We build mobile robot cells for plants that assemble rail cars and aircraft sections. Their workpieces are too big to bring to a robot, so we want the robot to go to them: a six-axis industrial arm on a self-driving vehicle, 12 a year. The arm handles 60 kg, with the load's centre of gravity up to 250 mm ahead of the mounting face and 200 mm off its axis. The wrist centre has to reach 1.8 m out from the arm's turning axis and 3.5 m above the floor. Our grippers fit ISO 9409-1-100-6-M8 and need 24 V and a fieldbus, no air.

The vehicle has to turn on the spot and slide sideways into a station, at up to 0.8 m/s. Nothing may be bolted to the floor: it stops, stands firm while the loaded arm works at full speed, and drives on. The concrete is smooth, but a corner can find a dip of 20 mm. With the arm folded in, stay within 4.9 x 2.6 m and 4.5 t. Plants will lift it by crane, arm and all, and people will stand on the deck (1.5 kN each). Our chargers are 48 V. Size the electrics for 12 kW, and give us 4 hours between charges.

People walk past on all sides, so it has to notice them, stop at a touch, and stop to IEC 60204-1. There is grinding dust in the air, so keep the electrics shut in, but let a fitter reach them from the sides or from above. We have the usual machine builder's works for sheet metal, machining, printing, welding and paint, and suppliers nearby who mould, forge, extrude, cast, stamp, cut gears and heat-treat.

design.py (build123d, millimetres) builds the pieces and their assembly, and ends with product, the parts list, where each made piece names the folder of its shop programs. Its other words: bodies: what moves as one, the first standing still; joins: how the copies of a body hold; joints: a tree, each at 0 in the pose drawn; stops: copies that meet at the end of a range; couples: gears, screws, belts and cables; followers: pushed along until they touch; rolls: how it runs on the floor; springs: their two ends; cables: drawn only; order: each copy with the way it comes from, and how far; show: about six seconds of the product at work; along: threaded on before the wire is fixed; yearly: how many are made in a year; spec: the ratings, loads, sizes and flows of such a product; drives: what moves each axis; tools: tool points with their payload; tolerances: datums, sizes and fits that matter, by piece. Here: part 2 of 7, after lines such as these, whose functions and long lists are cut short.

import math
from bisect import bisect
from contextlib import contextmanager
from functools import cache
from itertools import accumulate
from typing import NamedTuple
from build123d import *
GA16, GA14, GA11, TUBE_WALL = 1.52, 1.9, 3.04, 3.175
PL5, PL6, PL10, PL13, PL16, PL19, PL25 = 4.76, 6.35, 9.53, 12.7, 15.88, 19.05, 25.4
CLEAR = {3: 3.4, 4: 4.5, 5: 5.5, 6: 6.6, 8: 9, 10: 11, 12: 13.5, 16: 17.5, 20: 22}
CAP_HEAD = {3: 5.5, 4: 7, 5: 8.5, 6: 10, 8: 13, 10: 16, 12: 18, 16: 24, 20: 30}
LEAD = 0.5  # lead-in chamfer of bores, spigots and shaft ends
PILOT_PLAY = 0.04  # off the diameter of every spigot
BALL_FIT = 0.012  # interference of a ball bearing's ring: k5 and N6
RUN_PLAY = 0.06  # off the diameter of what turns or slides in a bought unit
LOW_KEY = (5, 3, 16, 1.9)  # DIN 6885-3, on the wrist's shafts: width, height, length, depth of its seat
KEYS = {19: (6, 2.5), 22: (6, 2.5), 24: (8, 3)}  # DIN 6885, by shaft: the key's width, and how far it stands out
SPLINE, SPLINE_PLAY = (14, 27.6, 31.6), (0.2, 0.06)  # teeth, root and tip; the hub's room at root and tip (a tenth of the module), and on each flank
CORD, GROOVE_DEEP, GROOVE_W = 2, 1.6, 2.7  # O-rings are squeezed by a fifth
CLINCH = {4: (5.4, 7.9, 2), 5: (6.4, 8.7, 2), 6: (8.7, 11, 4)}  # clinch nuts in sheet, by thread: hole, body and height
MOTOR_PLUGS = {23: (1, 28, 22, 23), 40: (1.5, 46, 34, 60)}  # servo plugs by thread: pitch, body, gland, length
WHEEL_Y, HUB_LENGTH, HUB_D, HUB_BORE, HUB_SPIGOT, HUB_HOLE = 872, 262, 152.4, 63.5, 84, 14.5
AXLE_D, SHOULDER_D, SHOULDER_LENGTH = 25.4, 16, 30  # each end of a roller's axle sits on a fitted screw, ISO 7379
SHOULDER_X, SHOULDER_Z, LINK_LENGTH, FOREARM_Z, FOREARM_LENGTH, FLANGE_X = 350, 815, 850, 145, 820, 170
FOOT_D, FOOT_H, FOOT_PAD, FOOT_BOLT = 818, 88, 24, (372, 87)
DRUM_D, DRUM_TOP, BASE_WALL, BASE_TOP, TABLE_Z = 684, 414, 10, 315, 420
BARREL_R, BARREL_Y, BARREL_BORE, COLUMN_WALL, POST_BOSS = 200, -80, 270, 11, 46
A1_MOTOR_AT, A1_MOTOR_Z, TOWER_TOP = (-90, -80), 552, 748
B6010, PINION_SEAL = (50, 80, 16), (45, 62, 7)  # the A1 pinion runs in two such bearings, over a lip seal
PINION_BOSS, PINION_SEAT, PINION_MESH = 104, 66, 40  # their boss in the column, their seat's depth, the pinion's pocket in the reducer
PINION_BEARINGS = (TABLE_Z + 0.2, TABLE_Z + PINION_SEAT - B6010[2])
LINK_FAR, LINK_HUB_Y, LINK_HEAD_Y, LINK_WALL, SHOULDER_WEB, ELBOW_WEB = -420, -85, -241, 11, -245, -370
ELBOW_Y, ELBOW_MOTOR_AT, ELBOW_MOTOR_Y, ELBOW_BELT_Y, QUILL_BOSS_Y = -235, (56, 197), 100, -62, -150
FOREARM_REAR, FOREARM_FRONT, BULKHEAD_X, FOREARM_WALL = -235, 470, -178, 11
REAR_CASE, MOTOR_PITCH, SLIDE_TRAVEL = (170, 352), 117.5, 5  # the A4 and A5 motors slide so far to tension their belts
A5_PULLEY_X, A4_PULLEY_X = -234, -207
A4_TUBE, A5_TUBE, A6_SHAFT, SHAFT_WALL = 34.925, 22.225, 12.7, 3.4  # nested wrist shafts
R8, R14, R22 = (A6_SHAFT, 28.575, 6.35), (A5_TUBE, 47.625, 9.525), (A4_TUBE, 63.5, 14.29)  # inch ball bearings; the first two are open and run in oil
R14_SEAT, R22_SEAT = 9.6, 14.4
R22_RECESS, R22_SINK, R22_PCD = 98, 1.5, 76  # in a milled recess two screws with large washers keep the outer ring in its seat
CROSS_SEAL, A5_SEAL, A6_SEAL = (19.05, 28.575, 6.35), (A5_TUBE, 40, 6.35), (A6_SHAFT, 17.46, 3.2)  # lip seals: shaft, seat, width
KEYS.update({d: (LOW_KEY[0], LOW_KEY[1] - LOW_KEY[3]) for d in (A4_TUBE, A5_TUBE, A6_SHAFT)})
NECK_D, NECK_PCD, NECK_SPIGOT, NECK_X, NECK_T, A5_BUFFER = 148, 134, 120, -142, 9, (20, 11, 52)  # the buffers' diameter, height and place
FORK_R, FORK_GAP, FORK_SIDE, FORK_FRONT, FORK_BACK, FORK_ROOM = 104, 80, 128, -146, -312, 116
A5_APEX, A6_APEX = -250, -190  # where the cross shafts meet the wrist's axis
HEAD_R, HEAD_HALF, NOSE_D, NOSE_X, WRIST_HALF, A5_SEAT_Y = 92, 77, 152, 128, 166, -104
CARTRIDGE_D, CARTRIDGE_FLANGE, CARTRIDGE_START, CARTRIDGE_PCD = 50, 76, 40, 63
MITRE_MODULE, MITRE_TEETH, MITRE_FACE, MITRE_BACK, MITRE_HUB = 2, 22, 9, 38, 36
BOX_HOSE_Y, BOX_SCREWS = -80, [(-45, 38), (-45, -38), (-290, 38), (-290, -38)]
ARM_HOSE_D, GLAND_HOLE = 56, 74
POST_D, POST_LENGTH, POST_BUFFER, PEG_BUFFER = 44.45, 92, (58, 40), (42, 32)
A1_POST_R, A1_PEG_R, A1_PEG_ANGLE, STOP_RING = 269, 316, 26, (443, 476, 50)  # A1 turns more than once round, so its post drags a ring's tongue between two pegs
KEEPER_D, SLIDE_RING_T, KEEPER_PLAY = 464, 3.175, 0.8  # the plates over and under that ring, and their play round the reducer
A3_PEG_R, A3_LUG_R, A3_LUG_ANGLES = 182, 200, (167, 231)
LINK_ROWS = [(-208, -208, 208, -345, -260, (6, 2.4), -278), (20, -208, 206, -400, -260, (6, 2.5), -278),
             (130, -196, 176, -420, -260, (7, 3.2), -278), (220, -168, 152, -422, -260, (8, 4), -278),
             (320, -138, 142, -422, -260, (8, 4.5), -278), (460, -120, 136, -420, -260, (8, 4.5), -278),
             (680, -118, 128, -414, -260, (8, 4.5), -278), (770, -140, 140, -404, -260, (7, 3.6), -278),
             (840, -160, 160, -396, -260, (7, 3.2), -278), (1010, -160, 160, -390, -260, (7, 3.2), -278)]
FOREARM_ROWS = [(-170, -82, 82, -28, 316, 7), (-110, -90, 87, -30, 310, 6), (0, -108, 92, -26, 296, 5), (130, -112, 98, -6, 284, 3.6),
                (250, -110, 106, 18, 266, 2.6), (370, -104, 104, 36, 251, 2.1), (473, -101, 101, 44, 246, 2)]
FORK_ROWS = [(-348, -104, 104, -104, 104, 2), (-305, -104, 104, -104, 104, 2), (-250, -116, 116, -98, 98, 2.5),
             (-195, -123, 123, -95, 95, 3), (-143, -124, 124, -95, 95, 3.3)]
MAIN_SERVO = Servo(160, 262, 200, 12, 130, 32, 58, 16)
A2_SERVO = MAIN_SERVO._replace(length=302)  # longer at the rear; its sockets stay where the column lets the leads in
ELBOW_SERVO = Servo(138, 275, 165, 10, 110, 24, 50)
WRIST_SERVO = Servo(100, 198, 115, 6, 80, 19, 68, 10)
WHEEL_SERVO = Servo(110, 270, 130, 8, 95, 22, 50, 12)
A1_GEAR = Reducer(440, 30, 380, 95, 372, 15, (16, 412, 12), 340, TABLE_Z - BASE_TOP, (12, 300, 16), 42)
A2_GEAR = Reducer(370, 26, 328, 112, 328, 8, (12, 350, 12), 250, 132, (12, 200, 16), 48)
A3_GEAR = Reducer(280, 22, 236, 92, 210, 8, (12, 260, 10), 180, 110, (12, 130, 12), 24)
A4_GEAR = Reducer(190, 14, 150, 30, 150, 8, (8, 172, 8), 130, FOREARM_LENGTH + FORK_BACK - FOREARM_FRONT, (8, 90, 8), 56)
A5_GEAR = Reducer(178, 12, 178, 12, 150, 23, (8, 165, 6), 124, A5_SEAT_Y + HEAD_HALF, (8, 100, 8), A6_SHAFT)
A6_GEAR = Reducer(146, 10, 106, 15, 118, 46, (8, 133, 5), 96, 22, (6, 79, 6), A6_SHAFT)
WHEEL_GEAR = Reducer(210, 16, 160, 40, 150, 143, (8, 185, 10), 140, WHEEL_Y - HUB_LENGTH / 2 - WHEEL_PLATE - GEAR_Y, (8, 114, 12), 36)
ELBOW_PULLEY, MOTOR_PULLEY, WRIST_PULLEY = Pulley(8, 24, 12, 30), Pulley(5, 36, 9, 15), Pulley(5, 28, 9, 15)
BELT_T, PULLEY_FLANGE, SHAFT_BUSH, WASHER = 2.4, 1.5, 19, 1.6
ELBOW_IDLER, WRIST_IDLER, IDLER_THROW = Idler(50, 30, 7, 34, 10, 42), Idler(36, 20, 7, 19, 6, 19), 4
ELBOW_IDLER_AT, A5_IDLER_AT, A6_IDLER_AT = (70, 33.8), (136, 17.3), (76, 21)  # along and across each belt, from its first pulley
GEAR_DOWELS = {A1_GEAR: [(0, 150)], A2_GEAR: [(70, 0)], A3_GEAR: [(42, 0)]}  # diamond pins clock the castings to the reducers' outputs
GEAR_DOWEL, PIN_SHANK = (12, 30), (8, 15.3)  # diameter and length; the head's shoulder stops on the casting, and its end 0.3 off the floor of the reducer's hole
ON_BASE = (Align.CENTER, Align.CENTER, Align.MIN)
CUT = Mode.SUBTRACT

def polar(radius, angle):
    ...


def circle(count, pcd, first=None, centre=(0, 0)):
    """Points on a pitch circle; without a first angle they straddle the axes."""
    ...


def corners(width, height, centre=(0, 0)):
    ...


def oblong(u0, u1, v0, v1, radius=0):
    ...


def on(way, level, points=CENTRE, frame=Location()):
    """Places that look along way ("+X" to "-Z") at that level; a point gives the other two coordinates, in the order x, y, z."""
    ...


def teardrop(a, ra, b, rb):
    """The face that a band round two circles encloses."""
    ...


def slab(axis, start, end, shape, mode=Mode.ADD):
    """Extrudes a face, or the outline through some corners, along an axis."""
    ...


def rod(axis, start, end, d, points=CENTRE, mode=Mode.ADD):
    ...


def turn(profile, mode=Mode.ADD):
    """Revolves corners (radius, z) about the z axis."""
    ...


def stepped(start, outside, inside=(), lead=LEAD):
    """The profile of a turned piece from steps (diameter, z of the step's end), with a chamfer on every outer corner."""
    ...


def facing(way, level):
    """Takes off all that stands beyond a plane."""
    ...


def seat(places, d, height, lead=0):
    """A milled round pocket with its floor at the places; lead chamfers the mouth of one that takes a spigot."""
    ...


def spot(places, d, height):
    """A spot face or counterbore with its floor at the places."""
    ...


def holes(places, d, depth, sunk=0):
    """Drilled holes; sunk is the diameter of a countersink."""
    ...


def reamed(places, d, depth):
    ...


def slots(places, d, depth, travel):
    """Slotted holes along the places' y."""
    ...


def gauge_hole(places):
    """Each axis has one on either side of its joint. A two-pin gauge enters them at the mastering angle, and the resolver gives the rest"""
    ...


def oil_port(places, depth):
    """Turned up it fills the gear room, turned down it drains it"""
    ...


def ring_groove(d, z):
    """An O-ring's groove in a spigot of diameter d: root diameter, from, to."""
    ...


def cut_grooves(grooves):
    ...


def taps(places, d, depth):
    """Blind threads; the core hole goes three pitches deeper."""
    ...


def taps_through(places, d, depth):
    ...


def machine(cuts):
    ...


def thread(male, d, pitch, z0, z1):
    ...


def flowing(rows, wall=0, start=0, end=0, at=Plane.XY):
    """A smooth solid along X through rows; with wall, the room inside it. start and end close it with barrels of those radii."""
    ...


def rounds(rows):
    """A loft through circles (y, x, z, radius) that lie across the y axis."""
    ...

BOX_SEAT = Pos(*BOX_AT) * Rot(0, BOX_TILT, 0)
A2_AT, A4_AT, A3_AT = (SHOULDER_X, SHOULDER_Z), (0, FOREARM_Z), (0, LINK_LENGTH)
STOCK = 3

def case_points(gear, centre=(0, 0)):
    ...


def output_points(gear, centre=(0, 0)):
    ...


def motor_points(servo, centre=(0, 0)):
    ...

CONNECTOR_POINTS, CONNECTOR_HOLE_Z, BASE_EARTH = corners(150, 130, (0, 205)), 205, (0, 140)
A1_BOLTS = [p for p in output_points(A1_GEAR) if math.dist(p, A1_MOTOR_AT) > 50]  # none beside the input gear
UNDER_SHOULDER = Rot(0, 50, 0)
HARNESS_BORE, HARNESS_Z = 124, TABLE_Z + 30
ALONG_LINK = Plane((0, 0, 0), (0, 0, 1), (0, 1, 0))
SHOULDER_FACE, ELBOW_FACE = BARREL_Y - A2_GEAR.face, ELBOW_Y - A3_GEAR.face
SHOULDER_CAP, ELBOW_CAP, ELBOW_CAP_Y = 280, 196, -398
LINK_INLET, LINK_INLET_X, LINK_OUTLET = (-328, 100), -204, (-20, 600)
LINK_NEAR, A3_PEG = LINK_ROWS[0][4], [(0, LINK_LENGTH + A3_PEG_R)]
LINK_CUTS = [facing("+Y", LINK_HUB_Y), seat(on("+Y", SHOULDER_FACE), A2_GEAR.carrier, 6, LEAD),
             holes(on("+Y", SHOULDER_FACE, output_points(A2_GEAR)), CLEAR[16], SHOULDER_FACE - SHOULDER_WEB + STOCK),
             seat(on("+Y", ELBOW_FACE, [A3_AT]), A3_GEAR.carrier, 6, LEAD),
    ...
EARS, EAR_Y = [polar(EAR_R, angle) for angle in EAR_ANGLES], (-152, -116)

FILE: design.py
LINK_JIG = [taps(on("+Y", LINK_NEAR + 1, A3_PEG), 16, 35), holes(on("+Y", EAR_Y[1], EARS), 12, EAR_Y[1] - EAR_Y[0]),
            gauge_hole(on("+X", BARREL_R + 1, [(LINK_HUB_Y - 15, 0)], UNDER_SHOULDER) + on("+X", 153, [(LINK_HEAD_Y - 10, LINK_LENGTH)]))]


@cache
def link_body():
    with BuildPart() as part:
        add(flowing(LINK_ROWS, start=208, end=160, at=ALONG_LINK))
        rod("Y", -272, LINK_HUB_Y + STOCK, 2 * BARREL_R + 2)
        for tip in EARS:  # they meet the A2 buffers
            slab("Y", *EAR_Y, teardrop((0, 0), 192, tip, 22))
        rod("X", LINK_INLET_X, -130, GLAND_HOLE + 20, [LINK_INLET])
        rod("Y", LINK_FAR, -390, GLAND_HOLE + 20, [LINK_OUTLET])
        rod("Y", -272, LINK_HEAD_Y, 306, [A3_AT])
        rod("Y", LINK_FAR - STOCK, -300, SHOULDER_CAP)
        rod("Y", ELBOW_CAP_Y - STOCK, -300, ELBOW_CAP, [A3_AT])
        slab("Y", LINK_NEAR - 46, LINK_NEAR - 2, teardrop((0, LINK_LENGTH + 100), 55, *A3_PEG, 19))
        rod("Y", LINK_NEAR - 8, LINK_NEAR + 1 + STOCK, 36, A3_PEG)
    return part.part


@cache
def link_room():
    with BuildPart() as part:
        add(flowing(LINK_ROWS, LINK_WALL, start=208, end=160, at=ALONG_LINK))
        rod("Y", -295, LINK_HEAD_Y, A3_GEAR.flange + 8 + 2 * LINK_WALL, [A3_AT], CUT)
        rod("Y", ELBOW_FACE - 15, LINK_HEAD_Y, A3_GEAR.body + 10 + 2 * LINK_WALL, [A3_AT], CUT)
        rod("Y", LINK_FAR, LINK_HEAD_Y, ELBOW_CAP, [A3_AT], CUT)
        rod("Y", LINK_FAR, ELBOW_CAP_Y + LINK_WALL - STOCK, ELBOW_CAP + 2 * LINK_WALL, [A3_AT], CUT)
        rod("Y", -285, SHOULDER_FACE - 16, 2 * (BARREL_R - LINK_WALL - 6))
        rod("Y", LINK_FAR - 10, SHOULDER_FACE, 244 + 2 * LINK_WALL, mode=CUT)
        rod("Y", LINK_FAR - 10, -372, SHOULDER_CAP + 10, mode=CUT)
        rod("Y", LINK_FAR - 10, SHOULDER_WEB - STOCK, 244)
        rod("Y", SHOULDER_FACE + 6, LINK_HUB_Y + 10, A2_GEAR.flange + 8)
        rod("Y", -284, LINK_HEAD_Y + 10, A3_GEAR.flange + 8, [A3_AT])
        rod("Y", ELBOW_FACE + 6, -280, A3_GEAR.body + 10, [A3_AT])
        rod("Y", ELBOW_CAP_Y - 10, ELBOW_WEB - STOCK, 160, [A3_AT])
        rod("X", -230, -140, GLAND_HOLE, [LINK_INLET])
        rod("Y", LINK_FAR - 10, -380, GLAND_HOLE, [LINK_OUTLET])
    return part.part


def make_link():
    with BuildPart() as part:
        add(link_body())
        add(link_room(), mode=CUT)
        machine(LINK_CUTS + LINK_JIG)
    return part.part


PLATE_SCREWS, PLATE_DOWELS = corners(146, 76), [(-73, -18), (73, -18)]  # about each wrist motor's axis
PLATE_POINTS = [(y, FOREARM_Z + k * MOTOR_PITCH + z) for k in (-1, 0, 1) for y, z in PLATE_SCREWS]
MIDDLE_PLATE, = on("-X", FOREARM_REAR, [A4_AT])
ELBOW_BELT_ANGLE = math.degrees(math.atan2(*ELBOW_MOTOR_AT[::-1]))
ELBOW_POST = tuple(Vector(ELBOW_IDLER_AT[0] - IDLER_THROW, -ELBOW_IDLER_AT[1]).rotate(Axis.Z, ELBOW_BELT_ANGLE))[:2]
ELBOW_POST_Y = ELBOW_BELT_Y + ELBOW_IDLER.foot + 2
HAND_HOLE, BELT_CAP, CAP_SEAT = 96, 134, Pos(176, -8, -1) * Rot(0, -11, 0) * Rot(180, 0, 0)  # under the forearm, for the elbow belt's idler
SIDE_PAD, SIDE_PAD_Y, SIDE_BOSSES = (238, FOREARM_Z), 110, [(270, FOREARM_Z + side * 80) for side in (1, -1)]
HOLDER_POINTS = circle(4, 62, centre=ELBOW_MOTOR_AT)
PLUG_POINTS = [(x + MOTOR_PULLEY.length - MOTOR_PULLEY.hub / 2, FOREARM_Z) for x in (A5_PULLEY_X, A4_PULLEY_X)]
R22_X, R22_POINTS = BULKHEAD_X + R22_SINK, circle(2, R22_PCD, centre=A4_AT)
FOREARM_CUTS = [facing("+X", FOREARM_FRONT), seat(on("+X", FOREARM_FRONT - 26, [A4_AT]), A4_GEAR.pilot, 26, LEAD),
                taps(on("+X", FOREARM_FRONT, case_points(A4_GEAR, A4_AT)), 8, 18),
                facing("-X", FOREARM_REAR), taps(on("-X", FOREARM_REAR, PLATE_POINTS), 8, 20),
                reamed(on("+Z", 0, PLATE_DOWELS, MIDDLE_PLATE), 5.98, 12), seat(on("-X", R22_X, [A4_AT]), R22_RECESS, R22_SINK),
                seat(on("-X", R22_X + R22_SEAT, [A4_AT]), R22[1] - BALL_FIT, R22_SEAT, LEAD), taps(on("-X", R22_X, R22_POINTS), 6, 12),
                facing("-Y", ELBOW_Y), seat(on("-Y", ELBOW_Y + 12), A3_GEAR.pilot, 12, LEAD), taps(on("-Y", ELBOW_Y, case_points(A3_GEAR)), 10, 21),
                seat(on("-Y", QUILL_BOSS_Y, [ELBOW_MOTOR_AT]), 86, 40), seat(on("-Y", QUILL_BOSS_Y + 12, [ELBOW_MOTOR_AT]), 42 - BALL_FIT, 12, LEAD),
                taps(on("-Y", QUILL_BOSS_Y, HOLDER_POINTS), 6, 12), taps_through(on("-Y", -REAR_CASE[0] / 2, PLUG_POINTS), 10, 24),
                seat(on("+Y", ELBOW_MOTOR_Y, [ELBOW_MOTOR_AT]), 198, 8), seat(on("+Y", ELBOW_MOTOR_Y - 6, [ELBOW_MOTOR_AT]), ELBOW_SERVO.pilot, 6, LEAD),
                taps(on("+Y", ELBOW_MOTOR_Y, motor_points(ELBOW_SERVO, ELBOW_MOTOR_AT)), 10, 19), spot(on("-Y", ELBOW_POST_Y, [ELBOW_POST]), 40, STOCK)]
FOREARM_JIG = [taps(on("+Z", 0, BOX_SCREWS, BOX_SEAT), 8, 14), taps(on("-Y", ELBOW_POST_Y, [ELBOW_POST]), ELBOW_IDLER.screw, 22),
               taps(on("+Z", 0, circle(4, BELT_CAP - 18), CAP_SEAT), 6, 11),
               gauge_hole(on("+X", 141, [(ELBOW_Y + 14, 0)]) + on("-Z", FOREARM_Z - 102, [(FOREARM_FRONT - 12, 0)]))]


@cache
def forearm_body():
    with BuildPart() as part:
        add(flowing(FOREARM_ROWS))
        slab("X", FOREARM_REAR - STOCK, -140, oblong(-REAR_CASE[0] / 2, REAR_CASE[0] / 2, FOREARM_Z - REAR_CASE[1] / 2, FOREARM_Z + REAR_CASE[1] / 2, 22))
        add(rounds([(ELBOW_Y - STOCK, 0, 0, 141), (-208, 0, 0, 141), (-60, 20, 82, 140), (40, 20, 100, 104)]))
        first, last = A3_LUG_ANGLES  # the lug that meets the A3 buffer
        slab("Y", ELBOW_Y + 3, -206, [polar(120, first), (*polar(A3_LUG_R, first), 6), (*polar(A3_LUG_R - 20, (first + last) / 2), 60), (*polar(A3_LUG_R, last), 6), polar(120, last)])
        with Locations(CAP_SEAT * Pos(0, 0, -24)):
            Cylinder(BELT_CAP / 2, 24, align=ON_BASE)
        add(rounds([(90, *SIDE_PAD, 58), (SIDE_PAD_Y, *SIDE_PAD, 42)]))
        rod("Y", 70, 92, 20, SIDE_BOSSES)
        rod("Y", 40, ELBOW_MOTOR_Y + STOCK, 192, [ELBOW_MOTOR_AT])
        rod("Y", QUILL_BOSS_Y - STOCK, -60, 80, [ELBOW_MOTOR_AT])
        with Locations(*on("+Z", -50, BOX_SCREWS, BOX_SEAT)):
            Cylinder(14, 50, align=ON_BASE)
    return part.part


@cache
def forearm_room():
    with BuildPart() as part:
        add(flowing([(BULKHEAD_X + 24, *FOREARM_ROWS[0][1:]), *FOREARM_ROWS[1:-1], (FOREARM_FRONT - 25, *FOREARM_ROWS[-1][1:])], FOREARM_WALL))
        add(rounds([(ELBOW_Y - 10, 0, 0, 102), (-200, 0, 0, 102), (-60, 20, 82, 128), (30, 20, 104, 88)]))
        rod("Y", ELBOW_MOTOR_Y - 28, ELBOW_MOTOR_Y + 10, 196, [ELBOW_MOTOR_AT], CUT)
        rod("Y", QUILL_BOSS_Y - 10, -116, 84, [ELBOW_MOTOR_AT], CUT)
        with Locations(*on("+Z", -28, BOX_SCREWS, BOX_SEAT)):
            Cylinder(12, 30, align=ON_BASE, mode=CUT)
        add(rounds([(ELBOW_POST_Y - STOCK, *ELBOW_POST, 18), (ELBOW_MOTOR_Y, *ELBOW_POST, 22)]), mode=CUT)
        with Locations(CAP_SEAT):
            Cylinder(BELT_CAP / 2 - 1, 36, mode=CUT)
            Cylinder(HAND_HOLE / 2, 60)
        rod("Y", 0, ELBOW_MOTOR_Y + 10, ELBOW_SERVO.pilot - 2 * STOCK, [ELBOW_MOTOR_AT])
        rod("Y", QUILL_BOSS_Y - 10, 0, 34, [ELBOW_MOTOR_AT])
        rod("X", FOREARM_FRONT - 40, FOREARM_FRONT + 10, A4_GEAR.pilot - 2 * STOCK, [A4_AT])
        rod("X", BULKHEAD_X - 10, BULKHEAD_X + 40, 54, [A4_AT])
        slab("X", FOREARM_REAR - 10, BULKHEAD_X, oblong(-61, 61, FOREARM_Z - 163, FOREARM_Z + 163, 30))
    return part.part


def make_forearm():
    with BuildPart() as part:
        add(forearm_body())
        add(forearm_room(), mode=CUT)
        machine(FOREARM_CUTS + FOREARM_JIG)
    return part.part


COVER_POINTS = [(x, side * z) for x, z in ((69, 69), (-135, 62)) for side in (1, -1)]
CROSS_BORES = [("+Y", 1, A6_APEX), ("-Y", -1, A5_APEX)]
IDLER_POSTS = {s: (x + u - IDLER_THROW, s * v) for (_, s, x), (u, v) in zip(CROSS_BORES, (A6_IDLER_AT, A5_IDLER_AT))}
NECK_POINTS, NECK_START = circle(4, NECK_PCD), A6_APEX + MITRE_BACK + 1
FORK_CUTS = [facing("-X", FOREARM_FRONT - FOREARM_LENGTH + 4), seat(on("-X", FORK_BACK), A4_GEAR.carrier, 4, LEAD),
             seat(on("-X", FORK_BACK + R14_SEAT), R14[1] - BALL_FIT, R14_SEAT, LEAD), holes(on("-X", FORK_BACK, output_points(A4_GEAR)), CLEAR[8], 23),
             spot(on("+X", FORK_BACK + 20, output_points(A4_GEAR)), 15, STOCK),
             seat(on("+X", NECK_START - 1), NECK_SPIGOT, FORK_FRONT + STOCK - NECK_START + 1, 2 * LEAD), spot(on("+X", NECK_X, NECK_POINTS), 20, STOCK),
             facing("+Y", FORK_SIDE), seat(on("+Y", FORK_GAP - 2), 80 - BALL_FIT, FORK_SIDE - FORK_GAP + 2, LEAD),
             facing("-Y", -FORK_SIDE), seat(on("-Y", A5_SEAT_Y), A5_GEAR.flange + 4, FORK_SIDE + A5_SEAT_Y),
             seat(on("-Y", 2 - FORK_GAP), A5_GEAR.pilot, -A5_SEAT_Y - FORK_GAP + 2, LEAD), taps(on("-Y", A5_SEAT_Y, case_points(A5_GEAR)), 6, 15),
             *(cut for way, s, x in CROSS_BORES for cut in (
                 seat(on(way, s * HEAD_HALF, [(x, 0)]), CARTRIDGE_FLANGE + 4, FORK_SIDE - HEAD_HALF),
                 seat(on(way, s * 50, [(x, 0)]), CARTRIDGE_D, HEAD_HALF - 50, LEAD),
                 taps(on(way, s * FORK_SIDE, COVER_POINTS), 5, 11), taps(on(way, s * FORK_SIDE, [IDLER_POSTS[s]]), WRIST_IDLER.screw, 14)))]
(FORK_PORT,), (HEAD_PORT,) = on("-Z", -96, [(-205, 0)]), on("-Z", -HEAD_R)
FORK_JIG = [*(taps(on(way, s * HEAD_HALF, circle(4, CARTRIDGE_PCD, centre=(x, 0))), 5, 10) for way, s, x in CROSS_BORES),
            taps(on("+X", NECK_X, NECK_POINTS), 5, 13), oil_port([FORK_PORT], 19),
            gauge_hole(on("-Z", -FORK_R, [(FORK_BACK + 7, 0)]) + on("-Z", -FORK_R - 2, [(0, FORK_GAP + 12)]))]


def cheek(inset=0):
    return teardrop((0, 0), FORK_R + 2 - inset, (A5_APEX, 0), 52 - inset)


@cache
def fork_body():
    with BuildPart() as part:
        add(flowing(FORK_ROWS))
        for side in (1, -1):
            slab("Y", side * FORK_GAP, side * (FORK_SIDE + STOCK), cheek())
        rod("X", FORK_FRONT, NECK_X + STOCK, 11, NECK_POINTS)
    return part.part


@cache
def fork_room():
    with BuildPart() as part:
        slab("X", FORK_BACK + 20 + STOCK, FORK_FRONT - 14, oblong(-FORK_ROOM / 2, FORK_ROOM / 2, -78, 78, 30))
        rod("X", FORK_FRONT - 20, FORK_FRONT + 10, FORK_ROOM - 2)
        for side in (1, -1):  # the pockets under the belts
            slab("Y", side * (HEAD_HALF + STOCK), side * (FORK_SIDE + 10), teardrop((A5_APEX, 0), 37, (A6_APEX, 0), 37))
            slab("Y", side * (FORK_GAP + 12), side * (FORK_SIDE + 10), teardrop((A6_APEX, 0), 39, (-144, 0), 43))
            x, z = IDLER_POSTS[side]
            slab("Y", side * FORK_GAP, side * (FORK_SIDE + 10), teardrop((x, z), 13, (x + 20, z), 20), CUT)
        rod("X", -360, FORK_BACK - 4, A4_GEAR.flange + 6)
        rod("X", -360, FORK_FRONT, 42)
        rod("Y", FORK_GAP - 5, FORK_SIDE + 10, 74)
        rod("Y", -FORK_SIDE - 10, 5 - FORK_GAP, A5_GEAR.pilot - 2 * STOCK)
        rod("Y", 0, FORK_SIDE + 10, CARTRIDGE_D - 2 * STOCK, [(A6_APEX, 0)])
        rod("Y", -FORK_SIDE - 10, 0, CARTRIDGE_D - 2 * STOCK, [(A5_APEX, 0)])
    return part.part


def make_fork():
    with BuildPart() as part:
        add(fork_body())
        add(fork_room(), mode=CUT)
        machine(FORK_CUTS + FORK_JIG)
    return part.part


HEAD_CUTS = [facing("+X", NOSE_X), seat(on("+X", NOSE_X - A6_GEAR.sunk - 2), A6_GEAR.pilot, A6_GEAR.sunk + 2, LEAD), taps(on("+X", NOSE_X, case_points(A6_GEAR)), 5, 12),
             facing("+Y", HEAD_HALF), seat(on("+Y", 40), CARTRIDGE_D, HEAD_HALF - 40, LEAD), taps(on("+Y", HEAD_HALF, circle(4, CARTRIDGE_PCD)), 5, 10),
             facing("-Y", -HEAD_HALF), seat(on("-Y", 4 - HEAD_HALF), 60, 4, LEAD), taps(on("-Y", -HEAD_HALF, output_points(A5_GEAR)), 8, 18)]
HEAD_JIG = [oil_port([HEAD_PORT], 19), gauge_hole(on("-Z", -HEAD_R, [(0, HEAD_HALF - 18)]) + on("-Z", -NOSE_D / 2, [(NOSE_X - 8, 0)]))]


@cache
def head_body():
    with BuildPart() as part:
        rod("Y", -HEAD_HALF - STOCK, HEAD_HALF + STOCK, 2 * HEAD_R)
        fillet(part.edges().filter_by(GeomType.CIRCLE), 12)
        rod("X", 0, NOSE_X + STOCK, NOSE_D)
    return part.part


@cache
def head_room():
    with BuildPart() as part:
        rod("Y", -50, 50, 2 * HEAD_R - 36)
        fillet(part.edges().filter_by(GeomType.CIRCLE), 14)
        rod("X", 0, NOSE_X + 10, 96)
        rod("Y", 0, HEAD_HALF + 10, CARTRIDGE_D - 2 * STOCK)
    return part.part


def make_wrist_head():
    with BuildPart() as part:
        add(head_body())
        add(head_room(), mode=CUT)
        machine(HEAD_CUTS + HEAD_JIG)
    return part.part


# ================================================================ standard parts
def key_socket(top, across_flats, depth):
    slab("Z", top - depth, top, [polar(across_flats / math.sqrt(3), 60 * k) for k in range(6)], CUT)


@cache
def cap_screw(d, length):
    """ISO 4762."""
    with BuildPart() as part:
        turn([(0, -length), (d / 2, -length), (d / 2, 0), (CAP_HEAD[d] / 2, 0), (CAP_HEAD[d] / 2, 0.9 * d), (CAP_HEAD[d] / 2 - 0.1 * d, d), (0, d)])
        key_socket(d, {3: 2.5, 4: 3, 5: 4, 6: 5, 8: 6, 10: 8, 12: 10, 16: 14, 20: 17}[d], d / 2)
    return part.part


@cache
def button_screw(d, length):
    """ISO 7380."""
    head, high, key = {4: (7.6, 2.2, 2.5), 5: (9.5, 2.75, 3), 6: (10.5, 3.3, 4)}[d]
    with BuildPart() as part:
        turn([(0, -length), (d / 2, -length), (d / 2, 0), (head / 2, 0), (head / 2, 0.3 * high), (0.28 * head, high), (0, high)])
        key_socket(high, key, 0.6 * high)
    return part.part


@cache
def sunk_screw(d, length, head, key):
    """ISO 10642."""
    with BuildPart() as part:
        turn([(0, -length), (d / 2, -length), (d / 2, (d - head) / 2), (head / 2, 0), (0, 0)])
        key_socket(0, key, d / 3)
    return part.part


@cache
def set_screw(d, length):
    """ISO 4026."""
    with BuildPart() as part:
        turn([(0, -length), (d / 2 - 0.6, -length), (d / 2, 0.6 - length), (d / 2, 0), (0, 0)])
        key_socket(0, d / 2, 0.4 * min(d, length))
    return part.part


def hex_bolt(d, length, flats, high):
    """ISO 4017."""
    with BuildPart() as part:
        slab("Z", 0, high, [polar(flats / math.sqrt(3), 60 * k) for k in range(6)])
        rod("Z", -length, 0, d)
    return part.part


def make_shoulder_screw():
    """ISO 7379."""
    with BuildPart() as part:
        turn(stepped(-SHOULDER_LENGTH - 18, [(12, -SHOULDER_LENGTH), (SHOULDER_D - 0.03, 0), (24, 11)]))
        key_socket(11, 8, 6)
    return part.part


@cache
def sleeve(bore, d, length, lead=0):
    """A plain ring, bush or pin, from z = 0."""
    with BuildPart() as part:
        turn(stepped(0, [(d, length)], [(bore, length)], lead))
    return part.part


def make_diamond_pin(d, length, shank_d, shank, play=0):
    """Its head is relieved along y, toward the dowel or spigot that is its mate, so that the two needn't be spaced to a hundredth."""
    wide, low, ridge = 5 * d / 8, d / 32, 7 * d / 16
    with BuildPart() as part:
        turn(stepped(0, [(shank_d, shank), (d - play, length)] if shank_d < d else [(d, length)], lead=shank_d / 10))
        for side in (1, -1):
            slab("Z", shank, length, [(wide, side * low), (wide, side * d), (-wide, side * d), (-wide, side * low), (0, side * ridge)], CUT)
    return part.part


@cache
def clinch_nut(d):
    shank, body, high = CLINCH[d]
    return make_turned(stepped(-0.9, [(shank, 0), (body, high)], [(d, high)], 0))


def make_insert():
    return make_turned(stepped(-12, [(7, 0)], [(6, 0)], 0))


def flanged_bush(bore, d, length, collar, thick):
    with BuildPart() as part:
        turn(stepped(-length, [(d, 0), (collar, thick)], [(bore, thick)], 0.3))
    return part.part


def o_ring(bore):
    with BuildPart() as part:
        Torus((bore + CORD) / 2, CORD / 2)
    return part.part


def lip_seal(shaft, d, width):
    """Its lip looks to +z."""
    wall = min(1.2, (d - shaft) / 6)
    return make_turned([(shaft / 2 + 0.3, 0), (d / 2, 0), (d / 2, width), (d / 2 - wall, width), (d / 2 - wall, wall), (shaft / 2 + wall, wall),
                        (shaft / 2 + wall, 0.9 * width), (shaft / 2 - 0.1, 0.7 * width)])


def make_oil_plug():
    return set_screw(10, 8)


def make_a5_buffer():
    return make_turned(stepped(-8, [(5, 0), A5_BUFFER[:2]]))


def race(bore, d, width, gap=0):
    """Steps of a ball bearing's inner race, from z = 0 to the far side of its groove; with gap, those of the balls that run in it."""
    return [(bore + 0.32 * (d - bore) + 2 * gap, 0.3 * width + gap), (bore + 0.2 * (d - bore) + 2 * gap, 0.7 * width - gap)]


def inner_ring(bore, d, width):
    steps = race(bore, d, width)
    return make_turned(stepped(0, [*steps, (steps[0][0], width)], [(bore, width)], 0))


def outer_ring(bore, d, width):
    """A ball bearing's outer ring, with its balls and shields."""
    steps, rim = race(bore, d, width, 0.05), d - 0.32 * (d - bore)
    return make_turned(stepped(0, [(d, width)], [(rim, 0.3), *steps, (steps[0][0], width - 0.3), (rim, width)], 0))


# ================================================================ motors and reducers
def octagon(side, diagonal):
    a, b = side / 2, diagonal / math.sqrt(2) - side / 2
    return [(a, -b, 4), (a, b, 4), (b, a, 4), (-b, a, 4), (-a, b, 4), (-a, -b, 4), (-b, -a, 4), (b, -a, 4)]


def motor_sockets(servo):
    """Thread, y and z of the power and the feedback socket, on the +x side. At 48 V the current takes an M40."""
    if servo is WHEEL_SERVO:
        return [(40, 0, servo.length - 96), (23, 0, servo.length - 36)]
    level = (MAIN_SERVO if servo is A2_SERVO else servo).length - 36
    return [(23, side * 0.2 * servo.side, level) for side in (1, -1)]


def motor_plugs(servo):
    """Where the power and the feedback lead leave."""
    return [(servo.side / 2 + 3 + MOTOR_PLUGS[d][3], y, z) for d, y, z in motor_sockets(servo)]


@cache
def make_motor(servo):
    """Stator, case, brake and resolver. The flange's face is z = 0, the shaft points to -z."""
    waist = servo.pcd - CAP_HEAD[servo.screw] - 3
    with BuildPart() as part:
        slab("Z", 0, servo.flange, octagon(servo.side + 6, servo.pcd + CAP_HEAD[servo.screw] + 2))
        slab("Z", servo.flange, servo.length - 10, octagon(servo.side, waist))
        turn(stepped(servo.length - 10, [(0.82 * servo.side, servo.length)], lead=3))
        turn(stepped(-3.5, [(servo.pilot - PILOT_PLAY, 0)]))
        for d, y, z in motor_sockets(servo):
            rod("X", servo.side / 2 - 2, servo.side / 2 + 10, d, [(y, z)])
        rod("Z", 24, 0.6 * servo.length, 0.5 * servo.side + 1, mode=CUT)
        rod("Z", -4, 0.6 * servo.length + 20, servo.shaft + RUN_PLAY, mode=CUT)
        machine([holes(on("+Z", servo.flange, motor_points(servo)), CLEAR[servo.screw], servo.flange)])
    return part.part


def socket_threads(servo):
    return [{"male": True, "d": d, "pitch": MOTOR_PLUGS[d][0], "from": [servo.side / 2 + 1, y, z], "to": [servo.side / 2 + 10, y, z]} for d, y, z in motor_sockets(servo)]


def plug_thread(d):
    pitch, _, _, length = MOTOR_PLUGS[d]
    return thread(False, d, pitch, -length, 7 - length)


def make_motor_plug(d):
    """z = 0 is where the lead leaves."""
    _, body, gland, length = MOTOR_PLUGS[d]
    return make_turned(stepped(-length, [(body, -8), (gland, 0)], [(d, 7 - length), (0, 0)]))


def spline_section(room=0, play=0):
    """The main motors' shaft end, DIN 5480 W 32 x 2 x 14, or with room and play its hub; the flanks centre it, and are drawn straight"""
    teeth, root, tip = SPLINE
    foot, crest = 2.7, 1.3  # half a tooth's thickness
    slope = 2 * (foot - crest) / (tip - root)
    more = play * math.hypot(1, slope) - room * slope
    flank = [(root / 2 + room, foot + more), (tip / 2 + room, crest + more)]
    tooth = [(r, -half) for r, half in flank] + flank[::-1]
    return [polar(r, 360 * k / teeth + math.degrees(half / r)) for k in range(teeth) for r, half in tooth]


def key_room(d, start, end, mode):
    """A DIN 6885 key on a shaft of diameter d, or its keyway."""
    width, out = KEYS[d]
    slab("Z", start, end, oblong(0, d / 2 + out, -width / 2, width / 2), mode)


def screw_tip(d):
    """How far from the axis a hub's set screw bears on the shaft's key."""
    return d / 2 + KEYS[d][1]


def key_seat(d, z):
    """For a low key with its middle at z: floor, top, width, and the centres of the ends."""
    width, _, length, deep = LOW_KEY
    return d / 2 - deep, d / 2, width, z - (length - width) / 2, z + (length - width) / 2


def cut_key_seats(seats):
    for floor, top, width, start, end in seats:
        slab("X", floor, top, teardrop((0, start), width / 2, (0, end), width / 2), CUT)


def make_low_key():
    _, _, width, start, end = key_seat(0, 0)
    with BuildPart() as part:
        slab("X", 0, LOW_KEY[1], teardrop((0, start), width / 2, (0, end), width / 2))
    return part.part


def flatten(flats):
    """Flats (level, from, to) on a shaft's +x side."""
    for level, start, end in flats:
        slab("Z", start, end, oblong(level, level + 10, -20, 20), CUT)


def d_section(d, flat):
    with BuildSketch() as shape:
        Circle(d / 2)
        with Locations((d / 2, 0)):
            Rectangle(2 * flat, d, mode=CUT)
    return shape.sketch.face()


SHAFT_FLAT, PLUG_DEEP, PLUG_PLAY = 1.2, 22, 2  # the A6 shaft ends so far short of the floor of its motor's socket
PULLEY_KEY_Z, MITRE_KEY_Z, WAVE_KEY_Z = 9.5, MITRE_BACK - 9.5, -11  # the middle of the key in each hub

@cache
def make_rotor(servo, plug_in=False):
    """Magnet rotor and keyed or splined shaft; plug_in has a socket with a flat in place of the shaft's end."""
    reach = 8 if plug_in or servo in (MAIN_SERVO, A2_SERVO) else servo.reach
    with BuildPart() as part:
        turn(stepped(-reach, [(servo.shaft, 24.1), (0.5 * servo.side, 0.6 * servo.length - 0.1), (servo.shaft, 0.6 * servo.length + 18)]))
        if plug_in:
            slab("Z", -reach, PLUG_DEEP - reach, d_section(A6_SHAFT, SHAFT_FLAT), CUT)
        elif servo in (MAIN_SERVO, A2_SERVO):
            slab("Z", -servo.reach, 1 - reach, spline_section())
        else:
            key_room(servo.shaft, 1 - reach, -16, Mode.ADD)
    return part.part


def case_wall(gear):
    """Where the carrier begins in a reducer whose rear is closed."""
    return {A2_GEAR: 22, A3_GEAR: 10, A4_GEAR: 0, A6_GEAR: -36, WHEEL_GEAR: -40}[gear]


def gear_motor_taps(gear, servo):
    return [taps(on("-Z", -gear.sunk, motor_points(servo)), servo.screw, 1.75 * servo.screw)]


def gear_output_taps(gear):
    return [taps(on("+Z", gear.face, output_points(gear)), gear.output[2], 2 * gear.output[2] + 1)]


A1_HOLLOW, A1_RACE = 138, (360, 20, 75)  # the main bearing's collar: diameter, from, to
A2_INPUT_RACE = (60, 8)
A4_RING, A6_RING_Z = 110, -8  # O-rings: the bore of the one in the A4 output's face, the place of the one on the A6 reducer's pilot


def make_gear_case(gear, servo=None, nose=None):
    """A reducer's case with its ring gear and the outer races of its main bearing. It is bolted down on z = 0, and its output looks to +z."""
    body = [(gear.body, gear.length)] if gear.length > gear.thick else []
    with BuildPart() as part:
        turn(stepped(-gear.sunk, [(gear.pilot - PILOT_PLAY, 0), (gear.flange, gear.thick), *body]))
        if nose:
            turn(stepped(-nose[1], [(nose[0], -gear.sunk)]))
        through = gear in (A1_GEAR, A5_GEAR)
        rod("Z", -gear.sunk if through else case_wall(gear), gear.length, gear.carrier + RUN_PLAY, mode=CUT)
        rod("Z", -200, gear.length, gear.input + RUN_PLAY, mode=CUT)
        if gear is A1_GEAR:
            rod("Z", A1_RACE[1] - 0.05, A1_RACE[2] + 0.05, A1_RACE[0] + 0.1, mode=CUT)
        if gear is A6_GEAR:
            cut_grooves([ring_groove(gear.pilot, A6_RING_Z)])
        machine([holes(on("+Z", gear.thick, case_points(gear)), CLEAR[gear.screws[2]], gear.thick)])
        if servo:
            machine([seat(on("-Z", 4 - gear.sunk), servo.pilot, 4), *gear_motor_taps(gear, servo)])
    return part.part


def make_gear_output(gear):
    """The carrier with the discs or the flexspline, and the tapped output flange."""
    start = case_wall(gear) + 0.1
    with BuildPart() as part:
        turn(stepped(start, [(gear.carrier - PILOT_PLAY, gear.face)]))
        rod("Z", start, gear.face - 8, gear.input + RUN_PLAY, mode=CUT)
        if gear is A4_GEAR:
            rod("Z", start, gear.face, A5_SEAL[1], mode=CUT)
            turn(oblong((A4_RING + CORD - GROOVE_W) / 2, (A4_RING + CORD + GROOVE_W) / 2, gear.face - GROOVE_DEEP, gear.face), CUT)
        if gear is A2_GEAR:
            rod("Z", start, start + A2_INPUT_RACE[1] + 0.1, A2_INPUT_RACE[0] + RUN_PLAY, mode=CUT)
        if gear in GEAR_DOWELS:
            rod("Z", gear.face - GEAR_DOWEL[1] / 2, gear.face, GEAR_DOWEL[0], GEAR_DOWELS[gear], CUT)
        if gear is WHEEL_GEAR:
            rod("Z", gear.face - 5, gear.face, HUB_SPIGOT, mode=CUT)
        machine(gear_output_taps(gear))
    return part.part


def make_a1_carrier():
    """Hollow, for the cables, and bolted to the column from below."""
    with BuildPart() as part:
        turn(stepped(-20, [(A1_GEAR.carrier - PILOT_PLAY, A1_GEAR.face)], [(A1_HOLLOW, A1_GEAR.face)]))
        turn(stepped(A1_RACE[1], [(A1_RACE[0], A1_RACE[2])], [(A1_HOLLOW, A1_RACE[2])], 0))
        rod("Z", A1_GEAR.face - PINION_MESH, A1_GEAR.face, PINION_SEAL[0] + 2, [A1_MOTOR_AT], CUT)
        rod("Z", A1_GEAR.face - PINION_SEAL[2] - 1, A1_GEAR.face, PINION_SEAL[1], [A1_MOTOR_AT], CUT)
        rod("Z", A1_GEAR.face - GEAR_DOWEL[1] / 2, A1_GEAR.face, GEAR_DOWEL[0], GEAR_DOWELS[A1_GEAR], CUT)
        machine([holes(on("+Z", A1_GEAR.face, A1_BOLTS), CLEAR[16], A1_GEAR.face + 20)])
    return part.part


def make_a5_carrier():
    """Bolted to the wrist head from outside."""
    with BuildPart() as part:
        turn(stepped(A5_GEAR.face - 3, [(60 - PILOT_PLAY, A5_GEAR.face), (A5_GEAR.carrier - PILOT_PLAY, A5_GEAR.length)]))
        rod("Z", -18, A5_GEAR.length, A5_GEAR.input + RUN_PLAY, mode=CUT)
        rod("Z", -14, 6, 40 + RUN_PLAY, mode=CUT)
        machine([holes(on("+Z", A5_GEAR.length, output_points(A5_GEAR)), CLEAR[8], A5_GEAR.length - A5_GEAR.face)])
    return part.part


def make_a5_crank():
    return make_turned(stepped(-17.9, [(A5_GEAR.input, -13.95), (40, 5.95), (A5_GEAR.input, WRIST_SHAFT_END + A5_SEAT_Y)]),
                       keys=[key_seat(A6_SHAFT, WRIST_KEY_Y + A5_SEAT_Y)])


def make_a6_input():
    return make_turned(stepped(MITRE_TOE, [(A6_SHAFT, MITRE_BACK), (18, MITRE_BACK + 3.9), (A6_SHAFT, NOSE_X + 10)]), keys=[key_seat(A6_SHAFT, MITRE_KEY_Z)])


def make_a3_input():
    with BuildPart() as part:
        add(sleeve(0, A3_GEAR.input, ELBOW_BELT_Y + ELBOW_PULLEY.hub - ELBOW_Y + A3_GEAR.face - 10))
        key_room(A3_GEAR.input, 2, ELBOW_PULLEY.length - 2, Mode.ADD)
    return part.part


def make_input_gear(gear, servo, length):
    """A reducer's sun pinion, keyed to the motor's shaft; in the motor's coordinates."""
    with BuildPart() as part:
        turn(stepped(-length, [(gear.input, -12)], [(0, -servo.reach), (servo.shaft, -12)]))
        key_room(servo.shaft, -servo.reach, -12, CUT)
    return part.part


def make_splined_gear(start, steps):
    """An input gear that slides on a main motor's spline, and takes only torque from it; in the motor's coordinates."""
    with BuildPart() as part:
        turn(stepped(start, steps))
        slab("Z", -MAIN_SERVO.reach - 4, 0, spline_section(*SPLINE_PLAY), CUT)
    return part.part


def make_a1_pinion():
    """Teeth, seal land, and two journals with a collar between them."""
    (lower, upper), (bore, _, width), face = (z - A1_MOTOR_Z for z in PINION_BEARINGS), B6010, TABLE_Z - A1_MOTOR_Z
    return make_splined_gear(face - PINION_MESH + 2, [(A1_GEAR.input, face - PINION_SEAL[2] - 3), (PINION_SEAL[0], lower), (bore + BALL_FIT, lower + width),
                                                      (bore + 7, upper), (bore + BALL_FIT, upper + width), (bore - 1, -12)])


def make_a2_pinion():
    race = -A2_GEAR.sunk - case_wall(A2_GEAR) - 0.1
    return make_splined_gear(0.1 - A2_GEAR.face, [(A2_GEAR.input, race - A2_INPUT_RACE[1]), (A2_INPUT_RACE[0], race), (A2_GEAR.input, -12)])


WAVE_SCREW_Z = -15
WAVE_TAP = [taps_through(on("+X", A4_GEAR.input / 2, [(0, WAVE_SCREW_Z)]), 6, 12)]


def make_wave_generator():
    with BuildPart() as part:
        turn(stepped(-22, [(A4_GEAR.input, A4_GEAR.face - 8.1)], [(A4_TUBE, A4_GEAR.face - 8.1)]))
        key_room(A4_TUBE, -22, A4_GEAR.face, CUT)
        machine(WAVE_TAP)
    return part.part


# ================================================================ belts and mitre gears
def pulley_radius(pulley):
    """To the tips of the teeth, on which the belt lies."""
    return round(pulley.pitch * pulley.teeth / math.pi / 2 - 0.6, 1)


def hub_tap(radius, z, bore):
    return [taps_through(on("+X", radius, [(0, z)]), 5, radius - bore / 2 + 0.6)]


def pulley_tap(pulley, bore):
    return hub_tap(pulley_radius(pulley), pulley.hub / 2, bore)


@cache
def make_pulley(pulley, bore):
    """An HTD pulley with two flanges, and its hub from z = 0."""
    d, start, end = 2 * pulley_radius(pulley), pulley.hub - 0.5, pulley.hub + pulley.width + 0.5
    with BuildPart() as part:
        turn(stepped(0, [(d, pulley.hub - PULLEY_FLANGE), (d + 5, start), (d, end), (d + 5, pulley.length)], [(bore, pulley.length)], 0))
        rod("Z", start, end, 0.6 * pulley.pitch, circle(pulley.teeth, d - 0.25 * pulley.pitch), CUT)
        key_room(bore, 0, pulley.length, CUT)
        machine(pulley_tap(pulley, bore))
    return part.part


def dented_loop(span, r, centre, roller):
    """The face inside a band round two circles on the x axis, whose lower run a roller of that radius presses in."""
    a, b, c = Vector(0, 0), Vector(span, 0), Vector(centre[0], -centre[1])
    m, n = ((c - p).normalized().rotate(Axis.Z, side * math.degrees(math.acos((r + roller) / (c - p).length))) for p, side in ((a, -1), (b, 1)))
    return Face(Wire([Edge.make_three_point_arc((0, r), (-r, 0), m * r), Edge.make_line(m * r, c - m * roller),
                      Edge.make_three_point_arc(c - m * roller, c + Vector(0, roller), c - n * roller), Edge.make_line(c - n * roller, b + n * r),
                      Edge.make_three_point_arc(b + n * r, (span + r, 0), (span, r)), Edge.make_line((span, r), (0, r))]))


def make_belt(pulley, span, idler=None, centre=None):
    """Round two like pulleys at x = 0 and x = span."""
    r = pulley_radius(pulley)
    with BuildPart() as part:
        for out, mode in ((BELT_T, Mode.ADD), (0, CUT)):
            loop = dented_loop(span, r + out, centre, idler.d / 2 + BELT_T - out) if idler else teardrop((0, 0), r + out, (span, 0), r + out)
            slab("Z", pulley.hub, pulley.hub + pulley.width, loop, mode)
    return part.part


def make_idler_hub(idler):
    """With its bearings' inner rings; the screw lies toward -x."""
    top, screw = idler.foot + idler.width, [(-IDLER_THROW, 0)]
    with BuildPart() as part:
        slab("Z", 0, idler.foot - 0.5, [polar((idler.hub + 2) / math.sqrt(3), 60 * k) for k in range(6)])
        turn(stepped(0, [(idler.hub, idler.foot + 3), (idler.hub + 6, top - 3), (idler.hub, top + 1)], lead=0))
        rod("Z", 0, top + 1, CLEAR[idler.screw], screw, CUT)
        rod("Z", idler.grip, top + 2, CAP_HEAD[idler.screw] + 0.5, screw, CUT)
    return part.part


def make_idler_roller(idler):
    top, bore = idler.foot + idler.width, idler.hub + RUN_PLAY
    return make_turned(stepped(idler.foot, [(idler.d, top)], [(bore, idler.foot + 2.95), (bore + 6, top - 2.95), (bore, top)]))


MITRE_TOE, MITRE_SCREW_Z = 17, MITRE_BACK - 5.5


def mitre_tap(bore):
    return hub_tap(MITRE_HUB / 2, MITRE_SCREW_Z, bore)


@cache
def make_mitre_gear(bore):
    """The cones' apex is the origin, the hub lies toward +z, and a tooth points along +x."""
    r, m = MITRE_MODULE * MITRE_TEETH / 2, MITRE_MODULE
    cone = r * math.sqrt(2)
    toe = 1 - MITRE_FACE / cone
    involute = lambda a: math.tan(a) - a
    flank = lambda h: (cone + h) * ((math.pi * m / 4 - 0.14) / cone + involute(math.radians(20)) - involute(math.acos(min(cone * math.cos(math.radians(20)) / (cone + h), 1))))
    heel = lambda h, w=0: Vector(r + h / math.sqrt(2), w, r - h / math.sqrt(2))
    heights = (-1.5 * m, -0.5 * m, 0.25 * m, 0.95 * m)
    tooth = [heel(h, flank(h)) for h in heights] + [heel(h, -flank(h)) for h in heights[::-1]]
    root, inside = heel(-1.25 * m), heel(-2.5 * m)
    with BuildPart() as part:
        turn([(bore / 2, MITRE_TOE), (root.X * toe - 0.4, MITRE_TOE), (root.X * toe, root.Z * toe), (root.X, root.Z), (inside.X, inside.Z),
              (MITRE_HUB / 2, inside.Z + 0.5), (MITRE_HUB / 2, MITRE_BACK), (bore / 2, MITRE_BACK)])
        one = Solid.make_loft([Wire.make_polygon([p * k for p in tooth]) for k in (0.995, toe + 0.005)], ruled=True)
        add([one.rotate(Axis.Z, 360 * k / MITRE_TEETH) for k in range(MITRE_TEETH)])
        key_room(bore, MITRE_TOE, MITRE_BACK, CUT)
        machine(mitre_tap(bore))
    return part.part


# ================================================================ arm, made pieces
DRUM_SEAM = 10
DRUM_HOLES = [(12, 180 - math.degrees(math.asin(y / (DRUM_D / 2))), z) for y, z in CONNECTOR_POINTS]


def make_drum_cover():
    """Rolled from sheet; its open seam lies behind the connector box."""
    with BuildPart() as part:
        turn(oblong(DRUM_D / 2 - GA16, DRUM_D / 2, FOOT_H, DRUM_TOP))
        slab("Z", FOOT_H, DRUM_TOP, [(0, 0), polar(DRUM_D, 180 - DRUM_SEAM / 2), polar(DRUM_D, 180 + DRUM_SEAM / 2)], CUT)
        for d, angle, z in DRUM_HOLES:
            machine([holes(on("+X", DRUM_D / 2, [(0, z)], Rot(0, 0, angle)), d, 5)])
    return part.part


CONNECTOR_X, CONNECTOR_SEAT, CONNECTOR_HALF, CONNECTOR_Z, RDC_SIZE = -440, -346, 118, (92, 366), (74, 204, 116)
RDC_SCREWS = corners(90, 80, (0, 250))


def make_connector_box():
    with BuildPart() as part:
        slab("X", CONNECTOR_X, -300, oblong(-CONNECTOR_HALF, CONNECTOR_HALF, *CONNECTOR_Z, 8))
        slab("X", CONNECTOR_X + 5, -300, oblong(5 - CONNECTOR_HALF, CONNECTOR_HALF - 5, CONNECTOR_Z[0] + 5, CONNECTOR_Z[1] - 5, 4), CUT)
        rod("X", CONNECTOR_X, -300, 28, CONNECTOR_POINTS)
        rod("X", CONNECTOR_X, CONNECTOR_X + 16, 16, RDC_SCREWS)
        rod("Z", 0, DRUM_TOP, DRUM_D, mode=CUT)
        machine([spot(on("-X", CONNECTOR_SEAT, CONNECTOR_POINTS), 18, 100), holes(on("-X", CONNECTOR_SEAT, CONNECTOR_POINTS), CLEAR[8], 30),
                 holes(on("-X", CONNECTOR_X, [(0, 250)]), 50, 5), holes(on("-X", CONNECTOR_X, RDC_SCREWS), 7, 16)])
    return part.part


def make_resolver_box():
    with BuildPart() as part:
        slab("X", CONNECTOR_X - RDC_SIZE[0], CONNECTOR_X, oblong(-RDC_SIZE[1] / 2, RDC_SIZE[1] / 2, 250 - RDC_SIZE[2] / 2, 250 + RDC_SIZE[2] / 2, 8))
        rod("X", CONNECTOR_X, CONNECTOR_X + 14, 36, [(0, 250)])
        machine([spot(on("-X", CONNECTOR_X - 8, RDC_SCREWS), 12, RDC_SIZE[0]), holes(on("-X", CONNECTOR_X - 8, RDC_SCREWS), CLEAR[6], 8)])
    return part.part


def make_link_cap(d):
    with BuildPart() as part:
        rod("Z", 0, GA11, d)
        rod("Z", 0, GA11, CLEAR[6], circle(4, d - 18), CUT)
    return part.part


def make_shoulder_cap():
    return make_link_cap(SHOULDER_CAP)


def make_elbow_cap():
    return make_link_cap(ELBOW_CAP)


def make_belt_cap():
    return make_link_cap(BELT_CAP)


STOP_POST = stepped(0, [(POST_D, POST_LENGTH)], [(CLEAR[20], POST_LENGTH - 20), (32, POST_LENGTH)], 1)
HARNESS = [(14, (-24, 34)), (8, (-40, 10)), (14, (6, 42)), (8, (32, 28)), (20, (30, -6)), (11, (14, -36))]  # the leads through A1: diameter and place


def make_stop_post():
    return make_turned(STOP_POST)


def make_stop_ring():
    """It runs in grease round the A1 reducer's flange, between a slide ring and a keeper."""
    bore, d, tongue = STOP_RING
    with BuildPart() as part:
        rod("Z", 0, PL25, d)
        slab("Z", 0, PL25, oblong(-A1_PEG_R - 14, 0, -tongue / 2, tongue / 2, 6))
        rod("Z", 0, PL25, bore, mode=CUT)
    return part.part


def make_slide_ring():
    """The stop ring's thrust bearing, of 1/8 inch sheet: it leaves more end play than the ring's plate scatters"""
    return sleeve(A1_GEAR.flange + KEEPER_PLAY, STOP_RING[1], SLIDE_RING_T)


def make_ring_keeper():
    """Shuts the stop ring in from above, and is the hard washer under the A1 reducer's screws"""
    with BuildPart() as part:
        rod("Z", 0, GA11, KEEPER_D)
        rod("Z", 0, GA11, A1_GEAR.body + KEEPER_PLAY, mode=CUT)
        rod("Z", 0, GA11, CLEAR[12], case_points(A1_GEAR), CUT)
    return part.part


def make_harness_clamp():
    """A slit rubber plug that grips the leads in the column, so that they twist over the riser's whole height."""
    with BuildPart() as part:
        add(flanged_bush(0, HARNESS_BORE + 2, 11, HARNESS_BORE + 10, 8))
        for d, point in HARNESS:
            rod("Z", -11, 8, d, [(point[0], -point[1])], CUT)
    return part.part


MOTOR_PLATE = oblong(-REAR_CASE[0] / 2, REAR_CASE[0] / 2, (SLIDE_TRAVEL / 2 - MOTOR_PITCH) / 2, (MOTOR_PITCH - SLIDE_TRAVEL / 2) / 2, 8)
MOTOR_SEAT = [seat(on("+Z", -1), WRIST_SERVO.pilot, PL16 + 1, LEAD), taps_through(on("+Z", PL16, motor_points(WRIST_SERVO)), 6, PL16)]
MOTOR_PLATE_CUTS = [*MOTOR_SEAT, holes(on("+Z", PL16, PLATE_SCREWS), CLEAR[8], PL16), reamed(on("+Z", PL16, PLATE_DOWELS), 6.02, PL16)]
MOTOR_SLIDE_CUTS = [*MOTOR_SEAT, slots(on("+Z", PL16, PLATE_SCREWS), 9.525, PL16, SLIDE_TRAVEL)]


def make_motor_plate():
    return make_plate(MOTOR_PLATE, PL16, cuts=MOTOR_PLATE_CUTS)


def make_motor_slide():
    return make_plate(MOTOR_PLATE, PL16, cuts=MOTOR_SLIDE_CUTS)


# The quill carries the elbow motor's shaft across the forearm; z = 0 is the motor's flange.
QUILL_END = QUILL_BOSS_Y - ELBOW_MOTOR_Y
QUILL_SEAT, SHAFT_SEAT, CARTRIDGE_JOURNAL, CARTRIDGE_BORE = 20 + BALL_FIT, 15 + BALL_FIT, CARTRIDGE_D + BALL_FIT, 32 - BALL_FIT  # ground for their bearings
QUILL_SHOULDER, QUILL_HEAD, QUILL_SCREW_Z = ELBOW_BELT_Y + ELBOW_PULLEY.hub - ELBOW_MOTOR_Y, 40, -32
QUILL = stepped(QUILL_END, [(QUILL_SEAT, QUILL_END + 12), (A3_GEAR.input - 0.02, QUILL_SHOULDER), (30, -62), (QUILL_HEAD, -12)],
                [(0, -ELBOW_SERVO.reach - 4), (ELBOW_SERVO.shaft + 0.02, -12)])
QUILL_JIG = [taps_through(on("-X", -QUILL_HEAD / 2, [(0, QUILL_SCREW_Z)]), 8, 12)]
# The seat of the pulley's key, and the open slot that takes the motor's: floor, top, width, and the centres of the ends
QUILL_SLOTS = [(8, A3_GEAR.input / 2, 8, QUILL_SHOULDER - 35, QUILL_SHOULDER - 7), (11, QUILL_HEAD / 2, 8.04, 1 - ELBOW_SERVO.reach, -10)]
CARTRIDGE_END, CARTRIDGE_RING_Z, CROSS_SEAL_Z = FORK_SIDE, HEAD_HALF - 8, FORK_SIDE - 18
CARTRIDGE = stepped(CARTRIDGE_START, [(CARTRIDGE_D - PILOT_PLAY, HEAD_HALF), (CARTRIDGE_FLANGE, HEAD_HALF + 8), (52, 104), (CARTRIDGE_JOURNAL, 120), (49, CARTRIDGE_END)],
                    [(CARTRIDGE_BORE, CARTRIDGE_START + 9), (27, CROSS_SEAL_Z), (CROSS_SEAL[1], CARTRIDGE_END - 9), (CARTRIDGE_BORE, CARTRIDGE_END)])
CARTRIDGE_GROOVES = [ring_groove(CARTRIDGE_D, CARTRIDGE_RING_Z)]
CARTRIDGE_JIG = [holes(on("+Z", HEAD_HALF + 8, circle(4, CARTRIDGE_PCD)), CLEAR[5], 8)]
WRIST_PULLEY_Y = CARTRIDGE_END + 0.5
WRIST_KEY_Y, WRIST_SHAFT_END = WRIST_PULLEY_Y + PULLEY_KEY_Z, WRIST_PULLEY_Y + WRIST_PULLEY.length
CROSS_BAR = 20.637  # the seal's land is turned down from it, hardened to 55 HRC and plunge-ground with the bearings' seats
